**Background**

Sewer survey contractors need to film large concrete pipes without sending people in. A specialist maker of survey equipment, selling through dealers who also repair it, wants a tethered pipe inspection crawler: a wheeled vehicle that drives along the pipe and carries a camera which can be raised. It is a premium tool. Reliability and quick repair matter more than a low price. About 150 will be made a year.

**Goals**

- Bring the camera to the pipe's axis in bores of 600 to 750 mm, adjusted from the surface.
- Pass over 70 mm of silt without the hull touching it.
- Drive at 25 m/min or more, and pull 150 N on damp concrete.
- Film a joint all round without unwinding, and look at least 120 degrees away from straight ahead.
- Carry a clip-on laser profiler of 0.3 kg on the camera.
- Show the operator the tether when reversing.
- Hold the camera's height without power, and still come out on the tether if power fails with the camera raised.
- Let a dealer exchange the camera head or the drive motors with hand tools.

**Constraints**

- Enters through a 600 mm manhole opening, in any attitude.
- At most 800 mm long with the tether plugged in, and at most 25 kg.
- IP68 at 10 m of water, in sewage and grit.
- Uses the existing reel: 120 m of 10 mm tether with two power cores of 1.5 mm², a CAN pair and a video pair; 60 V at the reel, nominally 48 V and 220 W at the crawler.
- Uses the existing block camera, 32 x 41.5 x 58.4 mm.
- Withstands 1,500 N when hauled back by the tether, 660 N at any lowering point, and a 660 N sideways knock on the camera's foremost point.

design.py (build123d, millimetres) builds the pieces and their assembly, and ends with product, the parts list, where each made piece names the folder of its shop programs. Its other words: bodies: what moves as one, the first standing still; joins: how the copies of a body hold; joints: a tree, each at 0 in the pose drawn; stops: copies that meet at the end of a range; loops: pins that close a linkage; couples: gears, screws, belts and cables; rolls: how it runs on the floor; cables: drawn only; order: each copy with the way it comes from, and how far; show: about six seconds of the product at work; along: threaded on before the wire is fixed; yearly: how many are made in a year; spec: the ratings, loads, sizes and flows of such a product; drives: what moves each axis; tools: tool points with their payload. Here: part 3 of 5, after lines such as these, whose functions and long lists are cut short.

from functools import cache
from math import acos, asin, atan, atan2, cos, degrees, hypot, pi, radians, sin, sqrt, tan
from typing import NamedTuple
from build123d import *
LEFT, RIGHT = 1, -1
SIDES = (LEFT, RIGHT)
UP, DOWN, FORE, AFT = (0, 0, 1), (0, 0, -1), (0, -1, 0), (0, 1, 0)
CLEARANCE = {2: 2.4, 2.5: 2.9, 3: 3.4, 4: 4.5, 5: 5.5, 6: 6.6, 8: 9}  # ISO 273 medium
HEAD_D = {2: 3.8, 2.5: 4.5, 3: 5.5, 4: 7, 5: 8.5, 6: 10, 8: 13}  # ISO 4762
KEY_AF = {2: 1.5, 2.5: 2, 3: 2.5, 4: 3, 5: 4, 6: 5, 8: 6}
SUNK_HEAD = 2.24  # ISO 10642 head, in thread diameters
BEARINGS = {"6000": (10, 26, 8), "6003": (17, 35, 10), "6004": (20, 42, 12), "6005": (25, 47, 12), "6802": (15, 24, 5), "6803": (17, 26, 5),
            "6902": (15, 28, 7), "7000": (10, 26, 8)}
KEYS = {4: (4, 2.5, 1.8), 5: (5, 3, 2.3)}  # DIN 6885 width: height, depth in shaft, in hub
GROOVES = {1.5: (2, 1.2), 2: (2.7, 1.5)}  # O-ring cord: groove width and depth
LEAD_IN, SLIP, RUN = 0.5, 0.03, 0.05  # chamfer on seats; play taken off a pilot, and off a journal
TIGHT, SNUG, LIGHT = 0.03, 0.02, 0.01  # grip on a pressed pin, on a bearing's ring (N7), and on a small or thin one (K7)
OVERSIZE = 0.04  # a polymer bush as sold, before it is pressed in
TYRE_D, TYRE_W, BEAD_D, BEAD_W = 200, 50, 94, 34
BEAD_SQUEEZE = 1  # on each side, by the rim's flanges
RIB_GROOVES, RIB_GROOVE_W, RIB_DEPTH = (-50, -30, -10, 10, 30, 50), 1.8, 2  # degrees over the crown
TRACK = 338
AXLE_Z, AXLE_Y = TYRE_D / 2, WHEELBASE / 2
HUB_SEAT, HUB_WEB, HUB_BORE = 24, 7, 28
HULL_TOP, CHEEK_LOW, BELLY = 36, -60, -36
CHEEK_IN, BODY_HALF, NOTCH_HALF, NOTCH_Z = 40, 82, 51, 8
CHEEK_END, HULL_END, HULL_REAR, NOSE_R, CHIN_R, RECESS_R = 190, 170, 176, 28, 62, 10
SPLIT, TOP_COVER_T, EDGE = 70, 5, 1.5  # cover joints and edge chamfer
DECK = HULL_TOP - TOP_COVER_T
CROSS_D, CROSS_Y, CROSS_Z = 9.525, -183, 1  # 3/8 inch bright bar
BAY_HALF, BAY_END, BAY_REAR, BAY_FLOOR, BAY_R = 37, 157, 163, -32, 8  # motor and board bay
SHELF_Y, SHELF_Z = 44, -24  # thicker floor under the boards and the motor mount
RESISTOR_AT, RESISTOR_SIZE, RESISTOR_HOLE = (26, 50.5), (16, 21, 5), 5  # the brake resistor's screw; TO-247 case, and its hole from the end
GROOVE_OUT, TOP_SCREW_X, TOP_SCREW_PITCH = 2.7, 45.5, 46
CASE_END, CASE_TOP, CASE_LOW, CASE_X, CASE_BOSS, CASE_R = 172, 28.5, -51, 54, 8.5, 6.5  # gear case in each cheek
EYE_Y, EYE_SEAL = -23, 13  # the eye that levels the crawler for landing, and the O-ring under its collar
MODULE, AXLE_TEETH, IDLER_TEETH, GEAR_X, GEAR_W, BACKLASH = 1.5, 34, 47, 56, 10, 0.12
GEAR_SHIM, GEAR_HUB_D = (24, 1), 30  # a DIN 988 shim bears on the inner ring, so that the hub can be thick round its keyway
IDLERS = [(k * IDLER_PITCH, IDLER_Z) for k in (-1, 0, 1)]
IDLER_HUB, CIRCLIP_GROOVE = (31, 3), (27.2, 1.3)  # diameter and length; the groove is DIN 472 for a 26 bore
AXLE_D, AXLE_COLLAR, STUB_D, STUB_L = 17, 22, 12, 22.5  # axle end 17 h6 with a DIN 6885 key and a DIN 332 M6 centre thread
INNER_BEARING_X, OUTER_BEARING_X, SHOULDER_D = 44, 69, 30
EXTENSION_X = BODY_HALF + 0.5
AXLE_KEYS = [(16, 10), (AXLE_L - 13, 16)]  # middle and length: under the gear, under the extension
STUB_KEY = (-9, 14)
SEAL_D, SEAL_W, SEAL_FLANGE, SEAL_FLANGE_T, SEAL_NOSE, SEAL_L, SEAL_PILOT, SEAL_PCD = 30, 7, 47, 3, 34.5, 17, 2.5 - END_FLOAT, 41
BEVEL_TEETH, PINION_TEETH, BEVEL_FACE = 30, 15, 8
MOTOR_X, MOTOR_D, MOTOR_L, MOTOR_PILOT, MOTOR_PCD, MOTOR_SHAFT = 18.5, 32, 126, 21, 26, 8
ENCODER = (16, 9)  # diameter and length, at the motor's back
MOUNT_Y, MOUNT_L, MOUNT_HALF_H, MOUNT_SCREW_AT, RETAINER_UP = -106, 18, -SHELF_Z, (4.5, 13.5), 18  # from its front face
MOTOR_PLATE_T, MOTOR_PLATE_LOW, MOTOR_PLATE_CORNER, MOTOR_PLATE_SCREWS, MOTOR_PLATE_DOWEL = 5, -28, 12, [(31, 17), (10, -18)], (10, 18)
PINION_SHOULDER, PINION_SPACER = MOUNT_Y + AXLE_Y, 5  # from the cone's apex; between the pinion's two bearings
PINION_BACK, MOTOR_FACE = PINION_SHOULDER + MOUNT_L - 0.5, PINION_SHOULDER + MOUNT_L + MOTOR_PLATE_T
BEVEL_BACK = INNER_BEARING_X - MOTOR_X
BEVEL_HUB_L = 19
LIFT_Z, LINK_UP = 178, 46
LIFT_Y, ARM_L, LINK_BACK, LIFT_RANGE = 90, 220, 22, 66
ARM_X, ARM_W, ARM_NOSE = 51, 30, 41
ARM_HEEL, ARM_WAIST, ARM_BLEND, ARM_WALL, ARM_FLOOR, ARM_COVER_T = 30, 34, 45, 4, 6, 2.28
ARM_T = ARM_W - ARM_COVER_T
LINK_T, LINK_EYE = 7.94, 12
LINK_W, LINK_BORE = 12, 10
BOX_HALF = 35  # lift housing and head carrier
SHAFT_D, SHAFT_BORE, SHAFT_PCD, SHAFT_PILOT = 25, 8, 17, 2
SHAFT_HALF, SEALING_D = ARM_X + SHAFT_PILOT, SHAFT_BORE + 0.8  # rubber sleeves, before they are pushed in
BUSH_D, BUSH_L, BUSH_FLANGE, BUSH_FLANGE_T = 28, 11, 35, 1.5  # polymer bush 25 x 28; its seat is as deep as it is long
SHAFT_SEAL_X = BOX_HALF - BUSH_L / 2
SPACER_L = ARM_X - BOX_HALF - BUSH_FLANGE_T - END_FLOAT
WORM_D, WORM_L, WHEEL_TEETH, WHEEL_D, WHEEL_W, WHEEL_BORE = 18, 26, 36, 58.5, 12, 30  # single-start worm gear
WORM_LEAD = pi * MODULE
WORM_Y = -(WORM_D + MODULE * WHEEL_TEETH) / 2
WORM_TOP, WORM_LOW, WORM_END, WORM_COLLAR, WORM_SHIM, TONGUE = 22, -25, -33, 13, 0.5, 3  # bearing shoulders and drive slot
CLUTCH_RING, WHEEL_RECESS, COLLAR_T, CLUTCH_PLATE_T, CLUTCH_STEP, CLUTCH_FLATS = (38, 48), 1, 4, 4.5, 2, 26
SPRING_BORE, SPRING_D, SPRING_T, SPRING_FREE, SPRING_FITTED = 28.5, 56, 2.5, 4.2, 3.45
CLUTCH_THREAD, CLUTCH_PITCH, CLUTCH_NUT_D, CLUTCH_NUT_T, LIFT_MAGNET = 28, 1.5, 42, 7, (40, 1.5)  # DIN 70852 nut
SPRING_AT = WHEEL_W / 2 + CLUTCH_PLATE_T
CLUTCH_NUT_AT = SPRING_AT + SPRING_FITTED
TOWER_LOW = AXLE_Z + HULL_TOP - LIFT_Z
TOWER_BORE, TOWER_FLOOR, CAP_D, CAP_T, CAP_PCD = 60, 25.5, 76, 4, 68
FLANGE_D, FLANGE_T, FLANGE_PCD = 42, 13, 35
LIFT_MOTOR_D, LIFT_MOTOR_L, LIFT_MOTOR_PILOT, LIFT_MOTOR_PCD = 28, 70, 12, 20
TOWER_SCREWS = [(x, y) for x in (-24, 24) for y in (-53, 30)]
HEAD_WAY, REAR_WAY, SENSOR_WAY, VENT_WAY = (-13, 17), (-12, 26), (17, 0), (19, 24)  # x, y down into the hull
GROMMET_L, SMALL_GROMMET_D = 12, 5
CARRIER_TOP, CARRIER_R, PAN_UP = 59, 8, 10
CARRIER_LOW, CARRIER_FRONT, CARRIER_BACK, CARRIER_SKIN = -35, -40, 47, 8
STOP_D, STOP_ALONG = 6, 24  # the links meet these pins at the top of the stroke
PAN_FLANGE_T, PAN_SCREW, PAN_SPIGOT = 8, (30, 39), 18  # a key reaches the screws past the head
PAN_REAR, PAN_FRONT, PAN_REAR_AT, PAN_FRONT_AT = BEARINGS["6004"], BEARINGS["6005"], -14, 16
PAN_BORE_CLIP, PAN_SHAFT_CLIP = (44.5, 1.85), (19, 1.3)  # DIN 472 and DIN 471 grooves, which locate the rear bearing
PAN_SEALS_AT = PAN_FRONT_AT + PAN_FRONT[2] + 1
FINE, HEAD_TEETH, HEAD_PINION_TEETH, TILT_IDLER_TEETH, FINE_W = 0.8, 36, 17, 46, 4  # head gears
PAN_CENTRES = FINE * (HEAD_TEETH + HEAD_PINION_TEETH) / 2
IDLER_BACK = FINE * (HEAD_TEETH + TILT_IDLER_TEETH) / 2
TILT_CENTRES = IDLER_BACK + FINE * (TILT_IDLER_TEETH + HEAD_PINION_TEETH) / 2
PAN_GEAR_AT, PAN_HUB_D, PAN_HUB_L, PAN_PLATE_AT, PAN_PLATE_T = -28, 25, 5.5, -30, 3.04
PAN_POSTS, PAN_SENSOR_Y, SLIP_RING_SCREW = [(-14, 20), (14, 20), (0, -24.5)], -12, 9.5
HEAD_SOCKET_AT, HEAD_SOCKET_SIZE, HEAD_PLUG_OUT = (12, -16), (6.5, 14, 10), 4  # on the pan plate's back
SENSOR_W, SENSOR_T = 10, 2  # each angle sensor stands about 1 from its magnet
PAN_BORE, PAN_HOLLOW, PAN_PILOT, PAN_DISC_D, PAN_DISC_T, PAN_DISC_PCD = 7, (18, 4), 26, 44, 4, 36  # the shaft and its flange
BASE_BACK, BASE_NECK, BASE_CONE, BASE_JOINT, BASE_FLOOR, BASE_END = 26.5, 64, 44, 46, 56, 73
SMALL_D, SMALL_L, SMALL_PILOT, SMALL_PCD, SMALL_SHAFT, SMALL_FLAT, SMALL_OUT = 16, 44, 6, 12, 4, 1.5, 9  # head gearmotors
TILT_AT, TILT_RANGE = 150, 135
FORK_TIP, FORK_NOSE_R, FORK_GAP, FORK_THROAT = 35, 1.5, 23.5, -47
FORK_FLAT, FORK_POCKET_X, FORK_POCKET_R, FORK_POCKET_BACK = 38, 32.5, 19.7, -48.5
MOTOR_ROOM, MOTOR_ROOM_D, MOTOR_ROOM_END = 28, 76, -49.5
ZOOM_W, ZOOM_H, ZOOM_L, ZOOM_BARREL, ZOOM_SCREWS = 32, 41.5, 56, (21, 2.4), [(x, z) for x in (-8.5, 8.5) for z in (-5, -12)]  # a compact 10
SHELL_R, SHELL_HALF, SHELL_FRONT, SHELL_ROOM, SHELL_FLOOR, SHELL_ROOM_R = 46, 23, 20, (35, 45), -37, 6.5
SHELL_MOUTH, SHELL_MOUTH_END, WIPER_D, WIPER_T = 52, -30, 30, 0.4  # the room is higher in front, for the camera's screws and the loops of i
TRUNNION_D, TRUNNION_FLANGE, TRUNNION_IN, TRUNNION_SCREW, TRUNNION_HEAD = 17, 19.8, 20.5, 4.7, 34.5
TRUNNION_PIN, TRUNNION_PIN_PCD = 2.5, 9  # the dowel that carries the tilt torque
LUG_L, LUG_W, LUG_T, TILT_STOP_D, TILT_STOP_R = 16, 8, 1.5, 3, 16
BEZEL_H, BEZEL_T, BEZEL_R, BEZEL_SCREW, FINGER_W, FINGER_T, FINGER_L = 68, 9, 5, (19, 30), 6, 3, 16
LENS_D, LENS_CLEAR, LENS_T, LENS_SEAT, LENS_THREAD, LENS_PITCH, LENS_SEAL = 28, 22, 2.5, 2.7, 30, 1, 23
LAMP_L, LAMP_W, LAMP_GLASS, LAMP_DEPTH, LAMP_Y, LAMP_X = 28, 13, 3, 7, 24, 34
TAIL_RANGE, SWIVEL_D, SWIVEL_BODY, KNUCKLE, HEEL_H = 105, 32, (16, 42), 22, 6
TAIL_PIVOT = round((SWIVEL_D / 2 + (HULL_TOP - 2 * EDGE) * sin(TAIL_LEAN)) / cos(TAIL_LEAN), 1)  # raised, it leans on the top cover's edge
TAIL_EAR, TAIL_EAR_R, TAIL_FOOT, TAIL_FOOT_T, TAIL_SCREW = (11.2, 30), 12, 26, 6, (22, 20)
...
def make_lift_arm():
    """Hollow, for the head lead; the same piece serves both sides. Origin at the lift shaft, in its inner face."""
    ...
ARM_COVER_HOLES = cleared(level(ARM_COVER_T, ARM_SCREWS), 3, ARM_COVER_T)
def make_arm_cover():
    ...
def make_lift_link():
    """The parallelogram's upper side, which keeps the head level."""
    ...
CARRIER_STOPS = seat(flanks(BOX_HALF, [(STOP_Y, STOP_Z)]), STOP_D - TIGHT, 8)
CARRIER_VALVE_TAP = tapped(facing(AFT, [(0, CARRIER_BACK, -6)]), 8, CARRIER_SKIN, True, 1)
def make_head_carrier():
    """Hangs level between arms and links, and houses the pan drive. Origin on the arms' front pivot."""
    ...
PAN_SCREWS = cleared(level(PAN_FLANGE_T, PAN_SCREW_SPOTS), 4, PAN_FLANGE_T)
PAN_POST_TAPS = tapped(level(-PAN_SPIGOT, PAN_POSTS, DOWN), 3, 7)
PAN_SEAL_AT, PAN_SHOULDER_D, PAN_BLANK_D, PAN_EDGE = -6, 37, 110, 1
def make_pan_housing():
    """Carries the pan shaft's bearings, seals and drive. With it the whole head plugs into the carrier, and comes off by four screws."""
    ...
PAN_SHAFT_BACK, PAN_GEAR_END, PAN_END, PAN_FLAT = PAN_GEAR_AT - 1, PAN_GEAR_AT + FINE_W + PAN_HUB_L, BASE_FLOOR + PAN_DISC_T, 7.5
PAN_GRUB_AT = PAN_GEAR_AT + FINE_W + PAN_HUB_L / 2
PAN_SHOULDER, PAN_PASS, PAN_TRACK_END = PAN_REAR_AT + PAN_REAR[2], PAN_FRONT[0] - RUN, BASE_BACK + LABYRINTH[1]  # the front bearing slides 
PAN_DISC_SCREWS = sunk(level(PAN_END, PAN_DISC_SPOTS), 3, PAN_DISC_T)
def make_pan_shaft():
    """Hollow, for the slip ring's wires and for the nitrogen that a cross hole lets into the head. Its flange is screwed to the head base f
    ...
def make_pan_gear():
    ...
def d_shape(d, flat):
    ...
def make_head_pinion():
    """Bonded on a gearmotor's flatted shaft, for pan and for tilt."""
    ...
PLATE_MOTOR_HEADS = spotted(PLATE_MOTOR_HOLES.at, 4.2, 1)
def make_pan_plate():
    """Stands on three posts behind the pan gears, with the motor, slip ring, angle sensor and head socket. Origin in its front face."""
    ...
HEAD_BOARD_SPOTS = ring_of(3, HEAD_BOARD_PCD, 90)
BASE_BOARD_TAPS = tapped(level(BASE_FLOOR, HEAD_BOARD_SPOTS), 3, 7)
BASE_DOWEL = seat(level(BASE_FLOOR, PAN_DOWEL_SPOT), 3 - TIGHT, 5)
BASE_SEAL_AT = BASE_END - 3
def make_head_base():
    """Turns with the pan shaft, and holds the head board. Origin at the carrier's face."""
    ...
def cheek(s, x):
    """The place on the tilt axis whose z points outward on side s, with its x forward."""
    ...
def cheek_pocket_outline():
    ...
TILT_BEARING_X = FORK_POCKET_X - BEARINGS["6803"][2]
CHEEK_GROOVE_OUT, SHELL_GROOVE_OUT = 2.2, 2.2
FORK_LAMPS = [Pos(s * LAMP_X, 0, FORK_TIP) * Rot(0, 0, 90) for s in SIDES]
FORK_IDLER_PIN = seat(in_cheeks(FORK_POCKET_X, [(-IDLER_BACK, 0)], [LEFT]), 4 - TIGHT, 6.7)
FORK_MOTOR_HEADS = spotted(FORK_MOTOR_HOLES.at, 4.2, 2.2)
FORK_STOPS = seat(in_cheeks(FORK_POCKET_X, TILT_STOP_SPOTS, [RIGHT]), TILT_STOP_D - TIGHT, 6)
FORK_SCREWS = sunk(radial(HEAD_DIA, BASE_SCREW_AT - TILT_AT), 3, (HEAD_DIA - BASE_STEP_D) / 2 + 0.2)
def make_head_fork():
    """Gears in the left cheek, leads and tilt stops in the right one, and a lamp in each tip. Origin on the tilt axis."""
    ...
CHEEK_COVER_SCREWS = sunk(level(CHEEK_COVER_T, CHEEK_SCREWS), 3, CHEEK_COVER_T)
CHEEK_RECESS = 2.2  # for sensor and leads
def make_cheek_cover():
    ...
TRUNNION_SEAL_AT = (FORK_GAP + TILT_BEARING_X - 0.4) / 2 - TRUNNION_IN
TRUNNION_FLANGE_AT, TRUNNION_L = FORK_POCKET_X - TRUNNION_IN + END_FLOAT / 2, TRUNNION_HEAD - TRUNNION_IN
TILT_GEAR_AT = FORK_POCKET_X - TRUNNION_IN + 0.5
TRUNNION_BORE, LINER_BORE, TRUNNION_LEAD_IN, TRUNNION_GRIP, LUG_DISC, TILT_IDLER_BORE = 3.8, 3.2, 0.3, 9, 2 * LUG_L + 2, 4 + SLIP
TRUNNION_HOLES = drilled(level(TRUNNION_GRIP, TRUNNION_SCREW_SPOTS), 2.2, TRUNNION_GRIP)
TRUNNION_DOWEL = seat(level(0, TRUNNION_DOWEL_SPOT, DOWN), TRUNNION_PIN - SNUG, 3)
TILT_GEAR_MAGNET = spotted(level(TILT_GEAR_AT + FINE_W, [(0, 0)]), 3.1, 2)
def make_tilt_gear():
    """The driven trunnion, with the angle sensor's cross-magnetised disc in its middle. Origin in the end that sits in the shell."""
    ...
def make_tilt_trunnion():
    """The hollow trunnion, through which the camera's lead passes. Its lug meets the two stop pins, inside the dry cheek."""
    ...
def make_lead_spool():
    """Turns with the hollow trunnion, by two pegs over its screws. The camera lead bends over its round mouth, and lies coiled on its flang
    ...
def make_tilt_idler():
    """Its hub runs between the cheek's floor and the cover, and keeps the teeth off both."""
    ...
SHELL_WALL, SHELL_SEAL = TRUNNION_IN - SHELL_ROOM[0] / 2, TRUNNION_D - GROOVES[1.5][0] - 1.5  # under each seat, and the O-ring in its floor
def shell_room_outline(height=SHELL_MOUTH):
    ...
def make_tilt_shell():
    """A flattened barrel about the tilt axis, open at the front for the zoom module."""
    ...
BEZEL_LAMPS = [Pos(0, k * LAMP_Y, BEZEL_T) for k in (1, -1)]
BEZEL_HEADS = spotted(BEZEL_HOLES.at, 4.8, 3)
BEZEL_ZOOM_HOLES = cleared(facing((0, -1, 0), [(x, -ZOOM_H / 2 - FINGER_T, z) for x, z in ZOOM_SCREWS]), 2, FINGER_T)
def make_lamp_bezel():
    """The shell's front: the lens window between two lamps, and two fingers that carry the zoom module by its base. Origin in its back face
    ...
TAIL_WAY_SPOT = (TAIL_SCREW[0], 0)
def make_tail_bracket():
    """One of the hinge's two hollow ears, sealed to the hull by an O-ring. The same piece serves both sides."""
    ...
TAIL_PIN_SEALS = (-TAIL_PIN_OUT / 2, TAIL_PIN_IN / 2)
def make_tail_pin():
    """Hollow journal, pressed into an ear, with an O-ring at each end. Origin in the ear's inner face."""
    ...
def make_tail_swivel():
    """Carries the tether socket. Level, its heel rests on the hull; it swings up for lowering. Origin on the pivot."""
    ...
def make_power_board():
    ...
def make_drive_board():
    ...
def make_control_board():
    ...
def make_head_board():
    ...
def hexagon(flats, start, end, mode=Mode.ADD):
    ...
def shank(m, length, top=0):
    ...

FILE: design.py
@cache
def cap_screw(m, length):
    with BuildPart() as screw:
        turned(*shank(m, length), (HEAD_D[m], 0), (HEAD_D[m], m, m / 10), (0, m))
        hexagon(KEY_AF[m], 0.45 * m, m, Mode.SUBTRACT)
    return screw.part


@cache
def sunk_screw(m, length):
    cone = (SUNK_HEAD - 1) * m / 2
    with BuildPart() as screw:
        turned(*shank(m, length, -cone), (SUNK_HEAD * m, 0), (0, 0))
        hexagon(KEY_AF[m] - 0.5, -0.44 * m, 0, Mode.SUBTRACT)
    return screw.part


@cache
def button_screw(m, length):
    with BuildPart() as screw:
        turned(*shank(m, length), (1.9 * m, 0), (1.9 * m, 0.08 * m), (1.73 * m, 0.22 * m), (1.35 * m, 0.42 * m), (0.9 * m, 0.55 * m), (0, 0.55 * m))
        hexagon(KEY_AF[m] - 0.5, 0.15 * m, 0.55 * m, Mode.SUBTRACT)
    return screw.part


@cache
def grub_screw(m, length):
    with BuildPart() as screw:
        turned(*shank(m, length), (0, 0))
        hexagon(m / 2, -0.39 * length, 0, Mode.SUBTRACT)
    return screw.part


SHOULDER_L, SHOULDER_THREAD = 10, 11  # ISO 7379, 8 x 10, M6


@cache
def shoulder_screw():
    with BuildPart() as screw:
        turned(*shank(6, SHOULDER_THREAD), (7.96, 0), (7.96, SHOULDER_L), (13, SHOULDER_L), (13, SHOULDER_L + 5.5, 0.5), (0, SHOULDER_L + 5.5))
        hexagon(4, SHOULDER_L + 2, SHOULDER_L + 5.5, Mode.SUBTRACT)
    return screw.part


@cache
def nut(m, flats, height):
    with BuildPart() as part:
        hexagon(flats, 0, height)
        turned((m, 0), (flats, 0), (1.16 * flats, 0.06 * flats), (1.16 * flats, height - 0.06 * flats), (flats, height), (m, height), mode=Mode.INTERSECT)
    return part.part


@cache
def dowel(d, length, lead=0.1):
    with BuildPart() as pin:
        turned((0, 0), (d, 0, lead * d), (d, length, lead * d), (0, length))
    return pin.part


@cache
def sleeve(inside, outside, length):
    with BuildPart() as part:
        turned((inside, 0), (outside, 0), (outside, length), (inside, length))
    return part.part


@cache
def inner_ring(name):
    d, outside, width = BEARINGS[name]
    return sleeve(d, d + 0.32 * (outside - d), width)


@cache
def outer_ring(name):
    d, outside, width = BEARINGS[name]
    land, shield = outside - 0.32 * (outside - d), d + 0.32 * (outside - d) + 0.1
    with BuildPart() as ring:
        turned((land, 0), (outside, 0), (outside, width), (land, width), (land, width - 0.3), (shield, width - 0.3), (shield, 0.3), (land, 0.3))
    return ring.part


@cache
def o_ring(inside, cord):
    with BuildPart() as ring:
        Torus((inside + cord) / 2, cord / 2)
    return ring.part


@cache
def cord_ring(outline, cord, out=GROOVE_OUT):
    """An O-ring laid in a face groove, whose face is z = 0."""
    path = Pos(0, 0, cord / 2 - GROOVES[cord][1]) * grown(outline(), out).outer_wire()
    with BuildPart() as ring:
        with BuildSketch(Plane(path @ 0, z_dir=path % 0)):
            Circle(cord / 2)
        sweep(path=path)
    return ring.part


@cache
def lip_seal(d, outside):
    """Its lip holds what presses from +z. The rubber case is oversize, as sold."""
    with BuildPart() as seal:
        turned((d + 1, 0), (outside + 0.2, 0, 0.4), (outside + 0.2, SEAL_W), (outside - 3, SEAL_W), (outside - 3, 2), (d + 4, 2), (d + 3, 6),
               (d + 1, 6), (d - 0.3, 5), (d + 1, 2.5))
    return seal.part


@cache
def key(width, length):
    with BuildPart() as part:
        extrude(oblong(length, width), KEYS[width][0])
    return part.part


@cache
def e_clip():
    with BuildPart() as clip:
        with BuildSketch():
            Circle(10)
            Circle(CLIP_GROOVE[0] / 2, mode=Mode.SUBTRACT)
            Polygon((0, -4.2), (0, 4.2), (-4, 4.2), (-11, 5), (-11, -5), (-4, -4.2), align=None, mode=Mode.SUBTRACT)
        extrude(amount=1.2)
    return clip.part


@cache
def circlip(groove, width, thickness):
    """DIN 472, as it lies in its groove."""
    with BuildPart() as clip:
        with BuildSketch():
            Circle(groove / 2)
            with Locations((0.5, 0)):
                Circle(groove / 2 - width + 0.5, mode=Mode.SUBTRACT)
            with PolarLocations(groove / 2 - 0.75 * width, 2, -20, 80):
                Circle(0.64 * width)
                Circle(1, mode=Mode.SUBTRACT)
            add(rounded_box(0, groove, -groove / 11, groove / 11), mode=Mode.SUBTRACT)
        extrude(amount=thickness)
    return clip.part


@cache
def shaft_circlip(groove, width, thickness):
    """DIN 471, as it lies in its groove."""
    with BuildPart() as clip:
        with BuildSketch():
            with Locations((-0.5, 0)):
                Circle(groove / 2 + width - 0.5)
            with PolarLocations(groove / 2 + 0.8 * width, 2, -15, 60):
                Circle(0.75 * width)
                Circle(1, mode=Mode.SUBTRACT)
            Circle(groove / 2, mode=Mode.SUBTRACT)
            add(rounded_box(0, groove, -1.2, 1.2), mode=Mode.SUBTRACT)
        extrude(amount=thickness)
    return clip.part


@cache
def disc_spring():
    """As fitted: its rim stands on z = 0, and the nut bears on the edge of its bore."""
    with BuildPart() as spring:
        turned((SPRING_D, 0), (SPRING_D, SPRING_T), (SPRING_BORE + 3, SPRING_FITTED), (SPRING_BORE, SPRING_FITTED), (SPRING_BORE, SPRING_FITTED - SPRING_T), (SPRING_D - 3, 0))
    return spring.part


@cache
def slotted_nut():
    with BuildPart() as part:
        turned((CLUTCH_THREAD, 0, LEAD_IN), (CLUTCH_NUT_D, 0, LEAD_IN), (CLUTCH_NUT_D, CLUTCH_NUT_T, LEAD_IN), (CLUTCH_THREAD, CLUTCH_NUT_T, LEAD_IN))
        with PolarLocations(CLUTCH_NUT_D / 2, 4):
            Box(5, 5.5, 2 * CLUTCH_NUT_T, mode=Mode.SUBTRACT)
    return part.part


@cache
def flanged_bush(inside, outside, length, flange, flange_t):
    """Its flange stands on z = 0, its sleeve points down."""
    with BuildPart() as bush:
        turned((inside, -length, 0.3), (outside + OVERSIZE, -length, 0.3), (outside + OVERSIZE, 0), (flange, 0), (flange, flange_t), (inside, flange_t, 0.3))
    return bush.part


@cache
def standoff(length):
    """Hexagon spacer, M3 male and female."""
    with BuildPart() as post:
        hexagon(5.5, 0, length)
        turned(*shank(3, 6), (0, 0))
        rod(3, length, length - min(6.5, length - 0.7), Mode.SUBTRACT)
    return post.part


def bevel(teeth, mate, bore_d, front, rim, *hub):
    """A straight bevel gear about z with its cone's apex at the origin, and a tooth on +x. front: where its bore begins; rim: under the teeth; hub: its corners."""
    cone = atan(teeth / mate)
    distance = MODULE * hypot(teeth, mate) / 2
    toe, virtual = 1 - BEVEL_FACE / distance, teeth / cos(cone)

    def on_back_cone(r):
        rise = r - MODULE * virtual / 2
        return distance * sin(cone) + rise * cos(cone), distance * cos(cone) - rise * sin(cone)

    root, *curve = flank(MODULE, virtual, 2 * BACKLASH)
    (root_r, root_z), (tip_r, tip_z) = on_back_cone(root[0]), on_back_cone(curve[2][0])

    def gap(z):
        def at(r, half, way):
            radius, height = on_back_cone(r)
            angle = pi / teeth + way * (pi / teeth - half / cos(cone))
            return z * radius / height * cos(angle), z * radius / height * sin(angle), z
        over = [at(curve[2][0] + 0.5, curve[2][1], way) for way in (-1, 1)]
        floor = [at(*root, way) for way in (-1, 1)]
        edges = [Edge.make_line(*floor), Edge.make_line(*over)]
        for way, low, high in zip((-1, 1), floor, over):
            edges += [Edge.make_three_point_arc(*[at(*p, way) for p in curve]), Edge.make_line(at(*curve[2], way), high)]
            if curve[0][0] > root[0]:
                edges.append(Edge.make_line(low, at(*curve[0], way)))
        return Wire(edges)

    heel_r, heel_z = on_back_cone(root[0] - rim)
    with BuildPart() as gear:
        turned((bore_d, front), (bore_d + 3, front), (bore_d + 3, toe * heel_z), (2 * toe * heel_r, toe * heel_z), (2 * toe * tip_r, toe * tip_z),
               (2 * tip_r, tip_z), (2 * heel_r, heel_z), *hub, (bore_d, hub[-1][1]))
        one_gap = Solid.make_loft([gap(toe * tip_z - 0.5), gap(root_z + 0.5)], ruled=True)
        add([Rot(0, 0, 360 * k / teeth) * one_gap for k in range(teeth)], mode=Mode.SUBTRACT)
    return gear.part


@cache
def bevel_gear():
    with BuildPart() as gear:
        add(bevel(BEVEL_TEETH, PINION_TEETH, STUB_D, BEVEL_BACK - BEVEL_HUB_L, 2, (AXLE_COLLAR, 16), (AXLE_COLLAR, BEVEL_BACK)))
        keyway(STUB_D, 4, 0, BEVEL_BACK)
    return gear.part


PINION_COLLAR, PINION_FRONT, MOTOR_FLAT = 18, 15.5, 3


@cache
def bevel_pinion():
    """Its long hub is the journal of two bearings; the gearmotor's flatted shaft slides into its D bore."""
    journal = BEARINGS["6902"][0] + LIGHT
    with BuildPart() as pinion:
        add(bevel(PINION_TEETH, BEVEL_TEETH, MOTOR_SHAFT, PINION_FRONT, 0.6, (PINION_COLLAR, PINION_SHOULDER), (journal, PINION_SHOULDER), (journal, PINION_BACK, 0.3)))
        extrude(Pos(0, 0, PINION_FRONT) * rounded_box(MOTOR_FLAT, MOTOR_SHAFT / 2 + 0.5, -2.8, 2.8), PINION_BACK - PINION_FRONT)
    return pinion.part


WHEEL_BACKLASH = 0.2


def wheel_gap(z):
    """The gap that the worm's thread sweeps out of its wheel, in the plane z off the middle, where the worm's section acts as a rack."""
    pitch_r, lean = MODULE * WHEEL_TEETH / 2, tan(radians(20))

    def touching(height, way):
        r = hypot(height, z)
        along = way * ((WORM_LEAD - WORM_ROOT_W + WHEEL_BACKLASH) / 2 - (r - WORM_ROOT / 2) * lean) + MODULE / 2 * asin(z / r)
        slope = -(way * lean * height + MODULE / 2 * z / r) / r
        out = -WORM_Y - height
        aside = (out - pitch_r) / slope
        return hypot(out, aside), atan2(aside, out) - (aside - along) / pitch_r

    at = lambda r, a: (r * cos(a), r * sin(a), z)
    tip, low = sqrt((WORM_TIP / 2) ** 2 - z * z), WORM_ROOT / 2 - 0.1
    root = -WORM_Y - sqrt((WORM_TIP / 2 + MODULE / 4) ** 2 - z * z)
    curves = [[touching(height, way) for height in (tip, (tip + low) / 2, low)] for way in (-1, 1)]
    floor, over = [at(root, curve[0][1]) for curve in curves], [at(*curve[2]) for curve in curves]
    edges = [Edge.make_line(*floor), Edge.make_line(*over)]
    for corner, curve in zip(floor, curves):
        edges += [Edge.make_line(corner, at(*curve[0])), Edge.make_three_point_arc(*[at(*p) for p in curve])]
    return Wire(edges)

@cache
def worm_wheel():
    """Throated, for line contact: a gear maker's wheel, plunge-hobbed to the worm's size. Each face is recessed inside the clutch's ring."""
    with BuildPart() as wheel:
        rod(WHEEL_D, -WHEEL_W / 2, WHEEL_W / 2)
        Torus(-WORM_Y, WORM_D / 2 - MODULE, mode=Mode.SUBTRACT)
        one_gap = Solid.make_loft([wheel_gap(k * (WHEEL_W + 0.4) / 4) for k in range(-2, 3)])
        add([Rot(0, 0, 360 * (k + 0.5) / WHEEL_TEETH) * one_gap for k in range(WHEEL_TEETH)], mode=Mode.SUBTRACT)
        for k in (-1, 1):
            rod(CLUTCH_RING[0], k * WHEEL_W / 2, k * (WHEEL_W / 2 - WHEEL_RECESS), Mode.SUBTRACT)
        bore(WHEEL_BORE, WHEEL_RECESS - WHEEL_W / 2, WHEEL_W / 2 - WHEEL_RECESS)
    return wheel.part


@cache
def gearmotor(d, length, pilot, shaft, m, pcd, count, start=0, cap=None):
    """The case of a motor with its planetary head; its face is z = 0, its shaft points up. cap: diameter and length of an encoder."""
    back = cap[1] - length if cap else -length
    with BuildPart() as case:
        turned((0, back), (d - 1, back, 0.5), (d - 1, -0.9 * length), (d, -0.9 * length), (d, -0.4 * length), (d - 1, -0.4 * length), (d - 1, -0.38 * length),
               (d, -0.38 * length), (d, 0, 0.2), (pilot - SLIP, 0), (pilot - SLIP, 1), (shaft + 0.1, 1), (shaft + 0.1, -6), (0, -6))
        if cap:
            rod(cap[0], -length, back)
        drill(Holes(level(0, ring_of(count, pcd, start)), m, 2 * m + 0.7))
    return case.part


@cache
def flatted_shaft(d, length, flat, flat_from):
    with BuildPart() as shaft:
        rod(d - SLIP, -5.9, flat_from)
        extrude(Pos(0, 0, flat_from) * d_shape(d - SLIP, flat - SLIP / 2), length - flat_from)
    return shaft.part


@cache
def tongued_shaft():
    face = WORM_LOW - FLANGE_T
    end = WORM_SLOT_END - face - 0.5
    with BuildPart() as shaft:
        rod(6, -5.9, end)
        for k in (-1, 1):
            pocket(Pos(k * (TONGUE + 4 - RUN) / 2, 0, end), rounded_box(-2, 2, -4, 4), end - (WORM_END - face - 0.2))
    return shaft.part


@cache
def tyre():
    radius = TYRE_W / 2
    with BuildPart() as part:
        with BuildSketch(Plane.XZ):
            add(rounded_box(BEAD_D / 2, TYRE_D / 2 - radius, -BEAD_W / 2 - BEAD_SQUEEZE, BEAD_W / 2 + BEAD_SQUEEZE))
            with Locations((TYRE_D / 2 - radius, 0)):
                Circle(radius)
                with Locations(*[Rot(0, 0, angle) * Pos(radius, 0) for angle in RIB_GROOVES]):
                    Rectangle(2 * RIB_DEPTH, RIB_GROOVE_W, mode=Mode.SUBTRACT)
        revolve(axis=Axis.Z)
    return part.part


@cache
def eye_bolt():
    with BuildPart() as bolt:
        turned(*shank(8, 13), (20, 0), (20, 3), (15, 6), (0, 6))
        with Locations((0, 0, 18)):
            Torus(14, 4, rotation=(0, 90, 0))
    return bolt.part


@cache
def fill_valve():
    with BuildPart() as valve:
        hexagon(12, 0, 4)
        turned(*shank(8, 8), (7.7, 0), (7.7, 6), (10, 6), (10, 15, 1), (0, 15))
    return valve.part


BUFFER_H = CARRIER_LOW - TOWER_LOW


@cache
def buffer():
    with BuildPart() as foot:
        turned((0, -BUFFER_H), (10.1, -BUFFER_H), (12, 0), (0, 0))
    return foot.part


@cache
def brake_resistor():
    """Origin under its screw hole; its leads leave toward +y."""
    width, length, height = RESISTOR_SIZE
    with BuildPart() as case:
        extrude(rounded_box(-width / 2, width / 2, -RESISTOR_HOLE, length - RESISTOR_HOLE, 0.5), height)
        rod(CLEARANCE[3], 0, height, Mode.SUBTRACT)
    return case.part


def keyed_plug_outline(play=0):
    width, height = (size / 2 - 1 + play for size in HEAD_SOCKET_SIZE[:2])
    with BuildSketch() as outline:
        add(rounded_box(-width, width, -height, height))
        chamfer(outline.vertices().group_by(Axis.X)[0], 1)
    return outline.sketch


@cache
def head_socket():
    width, height, length = HEAD_SOCKET_SIZE
    with BuildPart() as socket:
        extrude(rounded_box(-width / 2, width / 2, -height / 2, height / 2, 0.5), length)
        pocket(Pos(0, 0, length), keyed_plug_outline(RUN), length / 2)
    return socket.part


@cache
def head_plug():
    with BuildPart() as plug:
        extrude(keyed_plug_outline(), HEAD_SOCKET_SIZE[2] / 2 + HEAD_PLUG_OUT)
    return plug.part


@cache
def rear_camera():
    with BuildPart() as camera:
        turned(*shank(16, 10), (30, 0, 0.5), (30, 20, 1.5), (24, 20), (24, 17), (0, 17))
    return camera.part


@cache
def angle_sensor():
    with BuildPart() as sensor:
        extrude(rounded_box(-SENSOR_W / 2, SENSOR_W / 2, -SENSOR_W / 2, SENSOR_W / 2, 1), SENSOR_T)
    return sensor.part


SLIP_RING_L, SLIP_ROTOR_L = 20, 10


@cache
def slip_ring():
    with BuildPart() as case:
        extrude(oblong(25, 12.5), 2)
        rod(12.5, 0, SLIP_RING_L)
        rod(PAN_BORE, 0, 4, Mode.SUBTRACT)
        drill(cleared(level(2, ring_of(2, 2 * SLIP_RING_SCREW)), 2.5, 2))
    return case.part


ZOOM_TAPS = Holes(facing((0, -1, 0), [(x, -ZOOM_H / 2, z) for x, z in ZOOM_SCREWS]), 2, 4)


@cache
def zoom_module():
    d, length = ZOOM_BARREL
    with BuildPart() as module:
        extrude(rounded_box(-ZOOM_W / 2, ZOOM_W / 2, -ZOOM_H / 2, ZOOM_H / 2, 2), -ZOOM_L)
        turned((0, 0), (d, 0), (d, length), (d - 3, length), (d - 5, length - 1), (0, length - 0.4))
        drill(ZOOM_TAPS)
    return module.part


@cache
def lamp_window():
    with BuildPart() as window:
        extrude(oblong(LAMP_L - 0.15, LAMP_W - 0.15), LAMP_GLASS)
    return window.part


SOCKET_FLANGE, PLUG_L, BOOT_L, TETHER_D = 5, 36, 58, 10


@cache
def tether_socket():
    with BuildPart() as socket:
        hexagon(27, 0, SOCKET_FLANGE)
        turned(*shank(20, 10), (24, 0), (24, SOCKET_FLANGE + 12, 0.7), (0, SOCKET_FLANGE + 12))
    return socket.part


@cache
def tether_plug():
    with BuildPart() as plug:
        turned((24, 0.5), (33, 0.5, 1), (33, 22, 1), (28, 22), (28, PLUG_L, 0.5), (0, PLUG_L), (0, 12), (24, 12))
        with PolarLocations(17.5, 10):
            rod(4, 4, 22, Mode.SUBTRACT)
    return plug.part


@cache
def tether_boot():
    with BuildPart() as boot:
        turned((0, 0), (27, 0), (27, 8), (TETHER_D + 3, BOOT_L, 0.7), (0, BOOT_L))
    return boot.part


# ================================================================ where everything stands
def train(s):
    """Places of the front axle, the three idlers and the rear axle on side s, each turned into mesh with the one before."""
    spots = [AXLES[0], *IDLERS, AXLES[1]]
    teeth = [AXLE_TEETH, *[IDLER_TEETH] * 3, AXLE_TEETH]
    phases = [90]
    for k in range(4):
        phases.append(meshed(phases[k], teeth[k], (s * spots[k][0], spots[k][1]), (s * spots[k + 1][0], spots[k + 1][1]), teeth[k + 1]))
    return [HULL * side(s, 0, y, z) * Rot(0, 0, phase) for (y, z), phase in zip(spots, phases)]


def up(z):
    return Pos(0, 0, z)


def keyed(d, width, middle):
    return on((d / 2 - KEYS[width][1], 0, middle), (1, 0, 0), UP)


def fastened(places, holes, part, below=0):
    """A part in each hole of the pieces at these places."""
    return [place * site * part for place in places for site in sites(holes, below)]


FLIP = Rot(180, 0, 0)
HULL = up(AXLE_Z)
LID = HULL * up(HULL_TOP)
COVERS = [HULL * side(s, SPLIT) for s in SIDES]
WHEELS = [train(s)[k] for s in SIDES for k in (0, 4)]  # left front, left rear, right front, right rear
AXLE_PLACES = [wheel * up(INNER_BEARING_X) for wheel in WHEELS]
AXLE_BEARINGS = [wheel * up(x) for wheel in WHEELS for x in (INNER_BEARING_X, OUTER_BEARING_X)]
IDLER_PLACES = [place * up(GEAR_X) for s in SIDES for place in train(s)[1:4]]
EXTENSIONS = [wheel * up(EXTENSION_X) for wheel in WHEELS]
RIMS = [wheel * up(TRACK / 2) for wheel in WHEELS]
SEAL_CARRIERS = [HULL * side(s, BODY_HALF, y) for s in SIDES for y, _ in AXLES]
MOUNT = HULL * on((0, MOUNT_Y, 0), AFT, (-1, 0, 0))
PINIONS = [HULL * on((s * MOTOR_X, -AXLE_Y, 0), AFT, (s, 0, 0)) for s in SIDES]
MOTOR_PLATE = MOUNT * up(MOUNT_L)
MOTORS = [place * up(MOTOR_FACE) * FLIP for place in PINIONS]
PINION_SPACER_AT = PINION_SHOULDER + BEARINGS["6902"][2]
RESISTOR = HULL * Pos(*RESISTOR_AT, SHELF_Z)
BOARDS = [HULL * Pos(0, BOARD_Y, z) for z in (DRIVE_BOARD_Z, POWER_BOARD_Z, CONTROL_BOARD_Z)]
TAIL = HULL * on((0, HULL_REAR, 0), AFT, (-1, 0, 0))
TAIL_EARS = [TAIL * Rot(0, 0, 180), TAIL]
TAIL_PINS = [ear * on((TAIL_EAR[0], 0, TAIL_PIVOT), (1, 0, 0), UP) for ear in TAIL_EARS]
SWIVEL = TAIL * up(TAIL_PIVOT)
PLUG = SWIVEL * up(SWIVEL_BODY[1] + SOCKET_FLANGE)

TOWER = Pos(0, LIFT_Y, LIFT_Z)
CAP = TOWER * side(RIGHT, BOX_HALF)
WORM = TOWER * Pos(0, WORM_Y, 0) * Rot(0, 0, 90)
FLANGE = TOWER * Pos(0, WORM_Y, WORM_LOW)
WORM_BEARINGS = [WORM * up(WORM_TOP), WORM * up(WORM_LOW - BEARINGS["7000"][2])]
SHAFT = TOWER * on((0, 0, 0), (LEFT, 0, 0), FORE)
ARMS = [TOWER * on((s * ARM_X, 0, 0), (s, 0, 0), FORE) for s in SIDES]
ARM_COVERS = [arm * up(ARM_T) for arm in ARMS]
PIVOTS = [arm * Pos(x, 0, 0) for x in (0, ARM_L) for arm in ARMS]  # left and right at the housing, then at the carrier
CARRIER_PINS = [pivot * up(SHAFT_PILOT) for pivot in PIVOTS[2:]]
LINKS = [TOWER * on((s * (BOX_HALF + 1), LINK_BACK, LINK_UP), (s, 0, 0), FORE) for s in SIDES]
LINK_EYES = [link * Pos(x, 0, 0) for x in (0, ARM_L) for link in LINKS]
CARRIER = TOWER * Pos(0, -ARM_L, 0)
REAR_EYE = TOWER * sites(TOWER_CAMERA_TAP)[0]
LOWERING_EYES = [TOWER * on(*TOWER_EYE_TAP.at[0], (1, 0, 0)), LID * Pos(0, EYE_Y)]  # hung by the first, it passes a 600 manhole nose down

HEAD = CARRIER * on((0, CARRIER_FRONT, PAN_UP), FORE, (1, 0, 0))
PLATE = HEAD * up(PAN_PLATE_AT)
PLATE_BACK = PLATE * up(-PAN_PLATE_T)
HEAD_COUPLING = PLATE_BACK * Pos(*HEAD_SOCKET_AT) * FLIP
PAN_MOTOR = PLATE_BACK * Pos(0, PAN_CENTRES)
PAN_PINION = PAN_MOTOR * Rot(0, 0, meshed(0, HEAD_TEETH, (0, 0), (0, PAN_CENTRES), HEAD_PINION_TEETH))
HEAD_BOARD = HEAD * up(BASE_FLOOR + FOOT_L)
TILT = HEAD * up(TILT_AT)
TILT_IDLER_PHASE = meshed(0, HEAD_TEETH, (0, 0), (-IDLER_BACK, 0), TILT_IDLER_TEETH)
TILT_IDLER = TILT * cheek(LEFT, TRUNNION_IN + TILT_GEAR_AT) * Pos(-IDLER_BACK, 0) * Rot(0, 0, TILT_IDLER_PHASE)
TILT_MOTOR = TILT * cheek(LEFT, MOTOR_ROOM) * Pos(-TILT_CENTRES, 0)
TILT_PINION = TILT_MOTOR * Rot(0, 0, meshed(TILT_IDLER_PHASE, TILT_IDLER_TEETH, (-IDLER_BACK, 0), (-TILT_CENTRES, 0), HEAD_PINION_TEETH))
TRUNNIONS = [TILT * cheek(s, TRUNNION_IN) for s in SIDES]
SPOOL = TRUNNIONS[1] * up(TRUNNION_L) * Rot(0, 0, 90)
CHEEKS = [TILT * cheek(s, FORK_FLAT) for s in SIDES]
BEZEL = TILT * up(SHELL_FRONT)
LAMPS = [TILT * place for place in FORK_LAMPS] + [BEZEL * place for place in BEZEL_LAMPS]
FORK_GUARDS = [TILT * up(FORK_TIP) * Rot(0, 0, turn) for turn in (0, 180)]
BEZEL_GUARD = BEZEL * up(BEZEL_T)

if __name__ == "__main__":
    assembly = Compound(children=[
        # hull
        HULL * make_chassis(),  # Chassis-1
        *[place * make_side_cover() for place in COVERS],  # Side cover
        *[place * cord_ring(gear_case_outline, 2) for place in COVERS],  # Side cover O-ring
        *fastened(COVERS, COVER_SCREWS, sunk_screw(4, 20)),  # Side cover screw
        LID * make_top_cover(),  # Top cover-1
        HULL * up(DECK) * cord_ring(bay_outline, 2),  # Top cover O-ring-1
        *fastened([LID], TOP_SCREWS, sunk_screw(4, 12)),  # Top cover screw
        HULL * side(LEFT, 0, CROSS_Y, CROSS_Z) * make_cross_member(),  # Cross member-1
        *fastened([HULL], CHASSIS_CROSS_HEADS, cap_screw(5, 35), CHASSIS_CROSS_HEADS.depth),  # Cross member screw
        *[place * eye_bolt() for place in LOWERING_EYES],  # Lowering eye
        LID * Pos(0, EYE_Y, -0.45) * o_ring(EYE_SEAL, 1.5),  # Eye O-ring-1
        LID * Pos(0, EYE_Y, -TOP_COVER_T) * FLIP * nut(8, 13, 6.8),  # Eye nut-1
        # wheel drives
        MOUNT * make_motor_mount(),  # Motor mount-1
        *fastened([MOUNT], MOUNT_HOLES, cap_screw(5, 55)),  # Mount screw
        *fastened([MOUNT], MOUNT_DOWELS, dowel(3, 10), MOUNT_DOWELS.depth),  # Mount dowel
        MOTOR_PLATE * make_motor_plate(),  # Motor plate-1
        *fastened([MOTOR_PLATE], MOTOR_PLATE_HOLES, cap_screw(4, 12)),  # Motor plate screw
        *[place * gearmotor(MOTOR_D, MOTOR_L, MOTOR_PILOT, MOTOR_SHAFT, 3, MOTOR_PCD, 4, cap=ENCODER) for place in MOTORS],  # Drive motor
        *[place * flatted_shaft(MOTOR_SHAFT, 24, MOTOR_FLAT, MOTOR_PLATE_T) for place in MOTORS],  # Drive motor shaft
        *[place * Pos(x, y, MOTOR_PLATE_T) * sunk_screw(3, 10) for place in MOTORS for x, y in ring_of(4, MOTOR_PCD)],  # Drive motor screw
        *[place * bevel_pinion() for place in PINIONS],  # Bevel pinion
        *[place * up(PINION_SHOULDER) * inner_ring("6902") for place in PINIONS],  # Pinion front bearing inner
        *[place * up(PINION_SHOULDER) * outer_ring("6902") for place in PINIONS],  # Pinion front bearing outer
        *[place * up(PINION_SPACER_AT) * sleeve(15.1, 18, PINION_SPACER) for place in PINIONS],  # Pinion spacer
        *[place * up(PINION_SPACER_AT + PINION_SPACER) * inner_ring("6802") for place in PINIONS],  # Pinion rear bearing inner
        *[place * up(PINION_SPACER_AT + PINION_SPACER) * outer_ring("6802") for place in PINIONS],  # Pinion rear bearing outer
        *[MOUNT * Pos(-s * MOTOR_X, RETAINER_UP) * FLIP * sleeve(4.3, 12, 1) for s in SIDES],  # Retainer washer
        *[MOUNT * Pos(-s * MOTOR_X, RETAINER_UP, -1) * FLIP * cap_screw(4, 8) for s in SIDES],  # Retainer screw
        *[place * up(MOTOR_X) * bevel_gear() for place in WHEELS[::2]],  # Bevel gear
        *[place * keyed(STUB_D, 4, STUB_KEY[0]) * key(4, STUB_KEY[1]) for place in AXLE_PLACES[::2]],  # Bevel key
        *[place * up(CLIP_GROOVE[1] + 0.05) * e_clip() for place in AXLE_PLACES[::2]],  # Bevel clip
        *[place * make_drive_axle() for place in AXLE_PLACES[::2]],  # Drive axle
        *[place * make_rear_axle() for place in AXLE_PLACES[1::2]],  # Rear axle
        *[place * inner_ring("6003") for place in AXLE_BEARINGS],  # Axle bearing inner
        *[place * outer_ring("6003") for place in AXLE_BEARINGS],  # Axle bearing outer
        *[place * up(GEAR_X) * make_axle_gear() for place in WHEELS],  # Axle gear
        *[place * up(CASE_X) * sleeve(AXLE_D + RUN, *GEAR_SHIM) for place in WHEELS],  # Gear shim
        *[place * keyed(AXLE_D, 5, AXLE_KEYS[0][0]) * key(5, AXLE_KEYS[0][1]) for place in AXLE_PLACES],  # Gear key
        *[place * make_idler_gear() for place in IDLER_PLACES],  # Idler gear
        *[place * make_idler_pin() for place in IDLER_PLACES],  # Idler pin
        *[place * inner_ring("6000") for place in IDLER_PLACES],  # Idler bearing inner
        *[place * outer_ring("6000") for place in IDLER_PLACES],  # Idler bearing outer
        *[place * up(-1.25) * circlip(CIRCLIP_GROOVE[0], 2.8, 1.2) for place in IDLER_PLACES],  # Idler circlip
        *[place * make_seal_carrier() for place in SEAL_CARRIERS],  # Seal carrier
        *[place * way * lip_seal(AXLE_D, SEAL_D) for place in SEAL_CARRIERS for way in (up(SEAL_FLOOR + SEAL_W) * FLIP, up(SEAL_L - SEAL_W))],  # Lip seal
        *[place * up(-0.45) * o_ring(SEAL_D, 1.5) for place in SEAL_CARRIERS],  # Seal carrier O-ring
        *fastened(SEAL_CARRIERS, SEAL_HOLES, cap_screw(3, 8)),  # Seal carrier screw
        # wheels
        *[place * make_hub_extension() for place in EXTENSIONS],  # Hub extension
        *[place * keyed(AXLE_D, 5, AXLE_KEYS[1][0]) * key(5, AXLE_KEYS[1][1]) for place in AXLE_PLACES],  # Hub key
        *[place * up(HUB_FLOOR + HUB_WEB) * cap_screw(6, 20) for place in EXTENSIONS],  # Hub screw
        *[place * way * make_rim_half() for place in RIMS for way in (FLIP, up(0))],  # Rim half
        *[place * tyre() for place in RIMS],  # Tyre
        *fastened(RIMS, RIM_HOLES, cap_screw(5, 20)),  # Rim screw
        # boards
        BOARDS[0] * make_drive_board(),  # Drive board-1
        BOARDS[1] * make_power_board(),  # Power board-1
        BOARDS[2] * make_control_board(),  # Control board-1
        *fastened([HULL], CHASSIS_BOARD_TAPS, standoff(FOOT_L)),  # Board foot
        *[place * Pos(x, y, BOARD_T) * standoff(POST_L) for place in BOARDS[:2] for x, y in corners(*BOARD_HOLE)],  # Board post
        *[BOARDS[2] * Pos(x, y, BOARD_T) * cap_screw(3, 6) for x, y in corners(*BOARD_HOLE)],  # Board screw
        RESISTOR * brake_resistor(),  # Brake resistor-1
        RESISTOR * up(RESISTOR_SIZE[2]) * cap_screw(3, 10),  # Resistor screw-1
        # tail
        *[place * make_tail_bracket() for place in TAIL_EARS],  # Tail bracket
        *[place * Pos(*TAIL_WAY_SPOT, 0.45) * o_ring(TAIL_SEAL, 1.5) for place in TAIL_EARS],  # Tail O-ring
        *[TAIL * Pos(x, y, TAIL_FOOT_T) * cap_screw(5, 12) for x, y in corners(*TAIL_SCREW)],  # Tail screw
        *[place * make_tail_pin() for place in TAIL_PINS],  # Tail pin
        *[place * up(z) * o_ring(13.5, 1.5) for place in TAIL_PINS for z in TAIL_PIN_SEALS],  # Tail pin O-ring
        *[place * up(-TAIL_PIN_OUT) * sleeve(8.5, TAIL_PIN_BORE - RUN, TAIL_PIN_OUT + TAIL_PIN_IN) for place in TAIL_PINS],  # Tail pin liner
        *[place * Pos(*TAIL_WAY_SPOT, BAY_REAR - HULL_REAR) * sleeve(5, TAIL_WAY_D - RUN, TAIL_LINER_L) for place in TAIL_EARS],  # Tail way liner
        SWIVEL * make_tail_swivel(),  # Tail swivel-1
        SWIVEL * up(SWIVEL_BODY[1]) * tether_socket(),  # Tether socket-1
        PLUG * tether_plug(),  # Tether plug-1
        PLUG * up(PLUG_L) * tether_boot(),  # Tether boot-1
        # lift gearbox
        TOWER * make_lift_housing(),  # Lift housing-1
        TOWER * up(TOWER_LOW) * Rot(0, 180, 0) * cord_ring(tower_base_outline, 2),  # Housing O-ring-1
        *[TOWER * Pos(x, y, TOWER_LOW - TOP_COVER_T) * FLIP * cap_screw(5, 12) for x, y in TOWER_SCREWS],  # Housing screw
        CAP * make_lift_cap(),  # Lift cap-1
        CAP * up(CAP_SEAL_AT) * o_ring(57.5, 1.5),  # Spigot O-ring-1
        *fastened([CAP], CAP_SCREWS, sunk_screw(3, 10)),  # Cap screw
        WORM * make_worm(),  # Worm-1
        *[place * inner_ring("7000") for place in WORM_BEARINGS],  # Worm bearing inner
        *[place * outer_ring("7000") for place in WORM_BEARINGS],  # Worm bearing outer
        WORM * up(WORM_TOP + BEARINGS["7000"][2]) * sleeve(19, 25.9, WORM_SHIM),  # Worm shim-1
        FLANGE * make_motor_flange(),  # Motor flange-1
        *[FLANGE * Pos(x, y, -FLANGE_T) * FLIP * cap_screw(3, 20) for x, y in FLANGE_SCREW_SPOTS],  # Flange screw
        FLANGE * up(-FLANGE_T) * gearmotor(LIFT_MOTOR_D, LIFT_MOTOR_L, LIFT_MOTOR_PILOT, 6, 2.5, LIFT_MOTOR_PCD, 4, 45),  # Lift motor-1
        WORM * up(WORM_LOW - FLANGE_T) * tongued_shaft(),  # Lift motor shaft-1
        *fastened([FLANGE], FLANGE_MOTOR_HEADS, cap_screw(2.5, 6), FLANGE_MOTOR_HEADS.depth),  # Lift motor screw
        SHAFT * make_lift_shaft(),  # Lift shaft-1
        SHAFT * worm_wheel(),  # Worm wheel-1
        SHAFT * up(WHEEL_W / 2) * make_clutch_plate(),  # Clutch plate-1
        SHAFT * up(SPRING_AT) * disc_spring(),  # Clutch spring-1
        SHAFT * up(CLUTCH_NUT_AT) * slotted_nut(),  # Clutch nut-1
        SHAFT * up(CLUTCH_NUT_AT + CLUTCH_NUT_T) * sleeve(CLUTCH_THREAD + RUN, *LIFT_MAGNET),  # Lift magnet ring-1
        TOWER * on((TOWER_FLOOR, 0, -20), (RIGHT, 0, 0)) * angle_sensor(),  # Angle sensor-1
        TOWER * Pos(*HEAD_WAY, TOWER_LOW - TOP_COVER_T) * sleeve(4, SHAFT_BORE + 0.4, GROMMET_L + TOP_COVER_T),  # Head lead grommet-1
        *[TOWER * Pos(*way, TOWER_LOW - TOP_COVER_T) * sleeve(2, SMALL_GROMMET_D + 0.3, GROMMET_L + TOP_COVER_T) for way in (REAR_WAY, SENSOR_WAY)],  # Small grommet
        REAR_EYE * rear_camera(),  # Rear camera-1
        REAR_EYE * up(17) * dowel(24, 2, 0.005),  # Rear camera glass-1
        *fastened([TOWER], TOWER_VALVE_TAP, fill_valve()),  # Fill valve
        # parallelogram
        *[place * make_lift_arm() for place in ARMS],  # Lift arm
        *[place * make_arm_cover() for place in ARM_COVERS],  # Arm cover
        *fastened(ARM_COVERS, ARM_COVER_HOLES, button_screw(3, 8)),  # Arm cover screw
        *[place * make_carrier_pin() for place in CARRIER_PINS],  # Carrier pin
        *[place * up(-SPACER_L) * make_arm_spacer() for place in PIVOTS],  # Arm spacer
        *[place * up(BOX_HALF - ARM_X) * flanged_bush(SHAFT_D + 0.04, BUSH_D, BUSH_L - BUSH_FLANGE_T, BUSH_FLANGE, BUSH_FLANGE_T) for place in PIVOTS],  # Pivot bush
        *[place * up(BOX_HALF - ARM_X - 1.5) * o_ring(BUSH_D, 1.5) for place in PIVOTS],  # Bush O-ring
        *[place * up(SHAFT_SEAL_X - ARM_X) * o_ring(21.5, 2) for place in PIVOTS],  # Pivot O-ring
        *[place * Pos(x, y, ARM_FLOOR) * cap_screw(4, 12) for place in PIVOTS for x, y in PIVOT_SCREW_SPOTS],  # Pivot screw
        *[place * Pos(x, y, ARM_FLOOR - 10) * dowel(3, 10) for place in PIVOTS for x, y in PIVOT_DOWEL_SPOTS],  # Pivot dowel
        *[place * up(ARM_FLOOR - 14) * sleeve(4, SEALING_D, 14) for place in PIVOTS[1::2]],  # Pivot lead seal
        CARRIER_PINS[0] * up(-12) * dowel(SHAFT_BORE + 1, 10),  # Blanking plug-1
        *[place * make_lift_link() for place in LINKS],  # Lift link
        *[place * FLIP * flanged_bush(8.04, LINK_BORE, 6.5, 15, 0.98) for place in LINK_EYES],  # Link bush
        *[place * up(LINK_T + 0.02) * sleeve(8.1, 15, 0.5) for place in LINK_EYES],  # Link washer
        *[place * up(-1) * shoulder_screw() for place in LINK_EYES],  # Link screw
        CARRIER * make_head_carrier(),  # Head carrier-1
        *fastened([CARRIER], CARRIER_STOPS, dowel(STOP_D, 16), CARRIER_STOPS.depth),  # Lift stop
        *[CARRIER * Pos(s * 18, 0, CARRIER_LOW) * buffer() for s in SIDES],  # Buffer
        *fastened([CARRIER], CARRIER_VALVE_TAP, fill_valve()),  # Fill valve

        # pan drive
        HEAD * make_pan_housing(),  # Pan housing-1
        HEAD * up(PAN_SEAL_AT) * o_ring(57.5, 1.5),  # Spigot O-ring-2
        *fastened([HEAD], PAN_SCREWS, cap_screw(4, 16)),  # Pan housing screw
        HEAD * make_pan_shaft(),  # Pan shaft-1
        HEAD * up(PAN_REAR_AT) * inner_ring("6004"),  # Pan rear bearing inner-1
        HEAD * up(PAN_REAR_AT) * outer_ring("6004"),  # Pan rear bearing outer-1
        HEAD * up(PAN_SHOULDER + RUN) * circlip(PAN_BORE_CLIP[0], 4.1, 1.75),  # Pan bore circlip-1
        HEAD * up(PAN_REAR_AT - 1.25) * shaft_circlip(PAN_SHAFT_CLIP[0], 2.6, 1.2),  # Pan shaft circlip-1
        HEAD * up(PAN_FRONT_AT) * inner_ring("6005"),  # Pan front bearing inner-1
        HEAD * up(PAN_FRONT_AT) * outer_ring("6005"),  # Pan front bearing outer-1
        *[HEAD * up(PAN_SEALS_AT + SEAL_W) * way * lip_seal(*PAN_FRONT[:2]) for way in (FLIP, up(0))],  # Pan lip seal
        HEAD * up(PAN_GEAR_AT) * make_pan_gear(),  # Pan gear-1
        HEAD * on((PAN_FLAT + 4, 0, PAN_GRUB_AT), (1, 0, 0)) * grub_screw(3, 4),  # Pan grub screw-1
        HEAD * up(PAN_SHAFT_BACK) * sleeve(AXLE_D + 0.1, 24, 1),  # Pan magnet ring-1
        *fastened([HEAD], PAN_POST_TAPS, standoff(-PAN_PLATE_AT - PAN_SPIGOT)),  # Pan post
        PLATE * make_pan_plate(),  # Pan plate-1
        *[PLATE_BACK * Pos(x, y) * FLIP * cap_screw(3, 8) for x, y in PAN_POSTS],  # Pan plate screw
        PLATE * Pos(0, PAN_SENSOR_Y, -SENSOR_T) * angle_sensor(),  # Angle sensor-2
        HEAD_COUPLING * head_socket(),  # Head socket-1
        HEAD_COUPLING * up(HEAD_SOCKET_SIZE[2] / 2) * head_plug(),  # Head plug-1
        PLATE_BACK * FLIP * slip_ring(),  # Slip ring-1
        PLATE_BACK * up(-3.9) * dowel(PAN_BORE - 0.1, SLIP_ROTOR_L + 3.9, 0.04),  # Slip ring rotor-1
        *[PLATE_BACK * Pos(s * SLIP_RING_SCREW, 0, -2) * FLIP * cap_screw(2.5, 5) for s in SIDES],  # Slip ring screw
        *[place * gearmotor(SMALL_D, SMALL_L, SMALL_PILOT, SMALL_SHAFT, 2, SMALL_PCD, 2) for place in (PAN_MOTOR, TILT_MOTOR * Rot(0, 0, 90))],  # Head motor
        *[place * flatted_shaft(SMALL_SHAFT, SMALL_OUT, SMALL_FLAT, SMALL_OUT - FINE_W) for place in (PAN_PINION, TILT_PINION)],  # Head motor shaft
        *[place * up(SMALL_OUT - FINE_W) * make_head_pinion() for place in (PAN_PINION, TILT_PINION)],  # Head pinion
        *fastened([PLATE], PLATE_MOTOR_HEADS, cap_screw(2, 5), PLATE_MOTOR_HEADS.depth),  # Head motor screw
        # head base and fork
        HEAD * make_head_base(),  # Head base-1
        *fastened([HEAD], PAN_DISC_SCREWS, sunk_screw(3, 10)),  # Pan shaft screw
        *fastened([HEAD], BASE_DOWEL, dowel(3, 8), BASE_DOWEL.depth),  # Pan dowel
        HEAD * up(BASE_FLOOR - 0.45) * o_ring(PAN_PILOT, 1.5),  # Shaft O-ring-1
        HEAD * up(BASE_SEAL_AT) * o_ring(79.5, 1.5),  # Base O-ring-1
        HEAD_BOARD * make_head_board(),  # Head board-1
        *fastened([HEAD], BASE_BOARD_TAPS, standoff(FOOT_L)),  # Board foot
        *[HEAD_BOARD * Pos(x, y, BOARD_T) * cap_screw(3, 6) for x, y in HEAD_BOARD_SPOTS],  # Board screw
        TILT * make_head_fork(),  # Head fork-1
        *fastened([TILT], FORK_SCREWS, sunk_screw(3, 10)),  # Fork screw
        *[place * make_cheek_cover() for place in CHEEKS],  # Cheek cover
        *[place * cord_ring(cheek_pocket_outline, 1.5, CHEEK_GROOVE_OUT) for place in CHEEKS],  # Cheek O-ring
        *fastened(CHEEKS, CHEEK_COVER_SCREWS, sunk_screw(3, 8)),  # Cheek screw
        # tilt drive and camera
        *fastened([TILT], FORK_MOTOR_HEADS, cap_screw(2, 5), FORK_MOTOR_HEADS.depth),  # Head motor screw
        TILT_IDLER * make_tilt_idler(),  # Tilt idler-1
        *fastened([TILT], FORK_IDLER_PIN, dowel(4, 12), FORK_IDLER_PIN.depth),  # Tilt idler pin
        TRUNNIONS[0] * make_tilt_gear(),  # Tilt gear-1
        TRUNNIONS[1] * make_tilt_trunnion(),  # Tilt trunnion-1
        TRUNNIONS[1] * sleeve(LINER_BORE, TRUNNION_BORE - RUN, TRUNNION_L),  # Trunnion liner-1
        SPOOL * make_lead_spool(),  # Lead spool-1
        *fastened(TRUNNIONS, TRUNNION_HOLES, cap_screw(2, 12)),  # Trunnion screw
        *fastened(TRUNNIONS, TRUNNION_DOWEL, dowel(TRUNNION_PIN, 6), TRUNNION_DOWEL.depth),  # Trunnion dowel
        *[place * up(TRUNNION_SEAL_AT) * o_ring(14.5, 1.5) for place in TRUNNIONS],  # Trunnion O-ring
        *[place * up(-0.45) * o_ring(SHELL_SEAL, 1.5) for place in TRUNNIONS],  # Trunnion end ring
        *[TILT * cheek(s, TILT_BEARING_X) * inner_ring("6803") for s in SIDES],  # Tilt bearing inner
        *[TILT * cheek(s, TILT_BEARING_X) * outer_ring("6803") for s in SIDES],  # Tilt bearing outer
        *fastened(TRUNNIONS[:1], TILT_GEAR_MAGNET, dowel(3, 2, 0.06), TILT_GEAR_MAGNET.depth),  # Tilt magnet
        CHEEKS[0] * up(CHEEK_RECESS) * FLIP * angle_sensor(),  # Angle sensor-3
        *fastened([TILT], FORK_STOPS, dowel(TILT_STOP_D, 8), FORK_STOPS.depth),  # Tilt stop
        TILT * make_tilt_shell(),  # Tilt shell-1
        *[TILT * cheek(s, SHELL_HALF) * sleeve(TRUNNION_D + 0.6, WIPER_D, WIPER_T) for s in SIDES],  # Trunnion wiper
        BEZEL * make_lamp_bezel(),  # Lamp bezel-1
        BEZEL * cord_ring(shell_room_outline, 1.5, SHELL_GROOVE_OUT),  # Bezel O-ring-1
        *fastened([BEZEL], BEZEL_HEADS, cap_screw(2.5, 12), BEZEL_HEADS.depth),  # Bezel screw
        BEZEL * zoom_module(),  # Zoom module-1
        *fastened([BEZEL], BEZEL_ZOOM_HOLES, cap_screw(2, 6)),  # Zoom screw
        BEZEL * up(LENS_SEAT - 0.45) * o_ring(LENS_SEAL, 1.5),  # Lens O-ring-1
        BEZEL * up(LENS_SEAT) * dowel(LENS_D, LENS_T, 0.01),  # Lens window-1
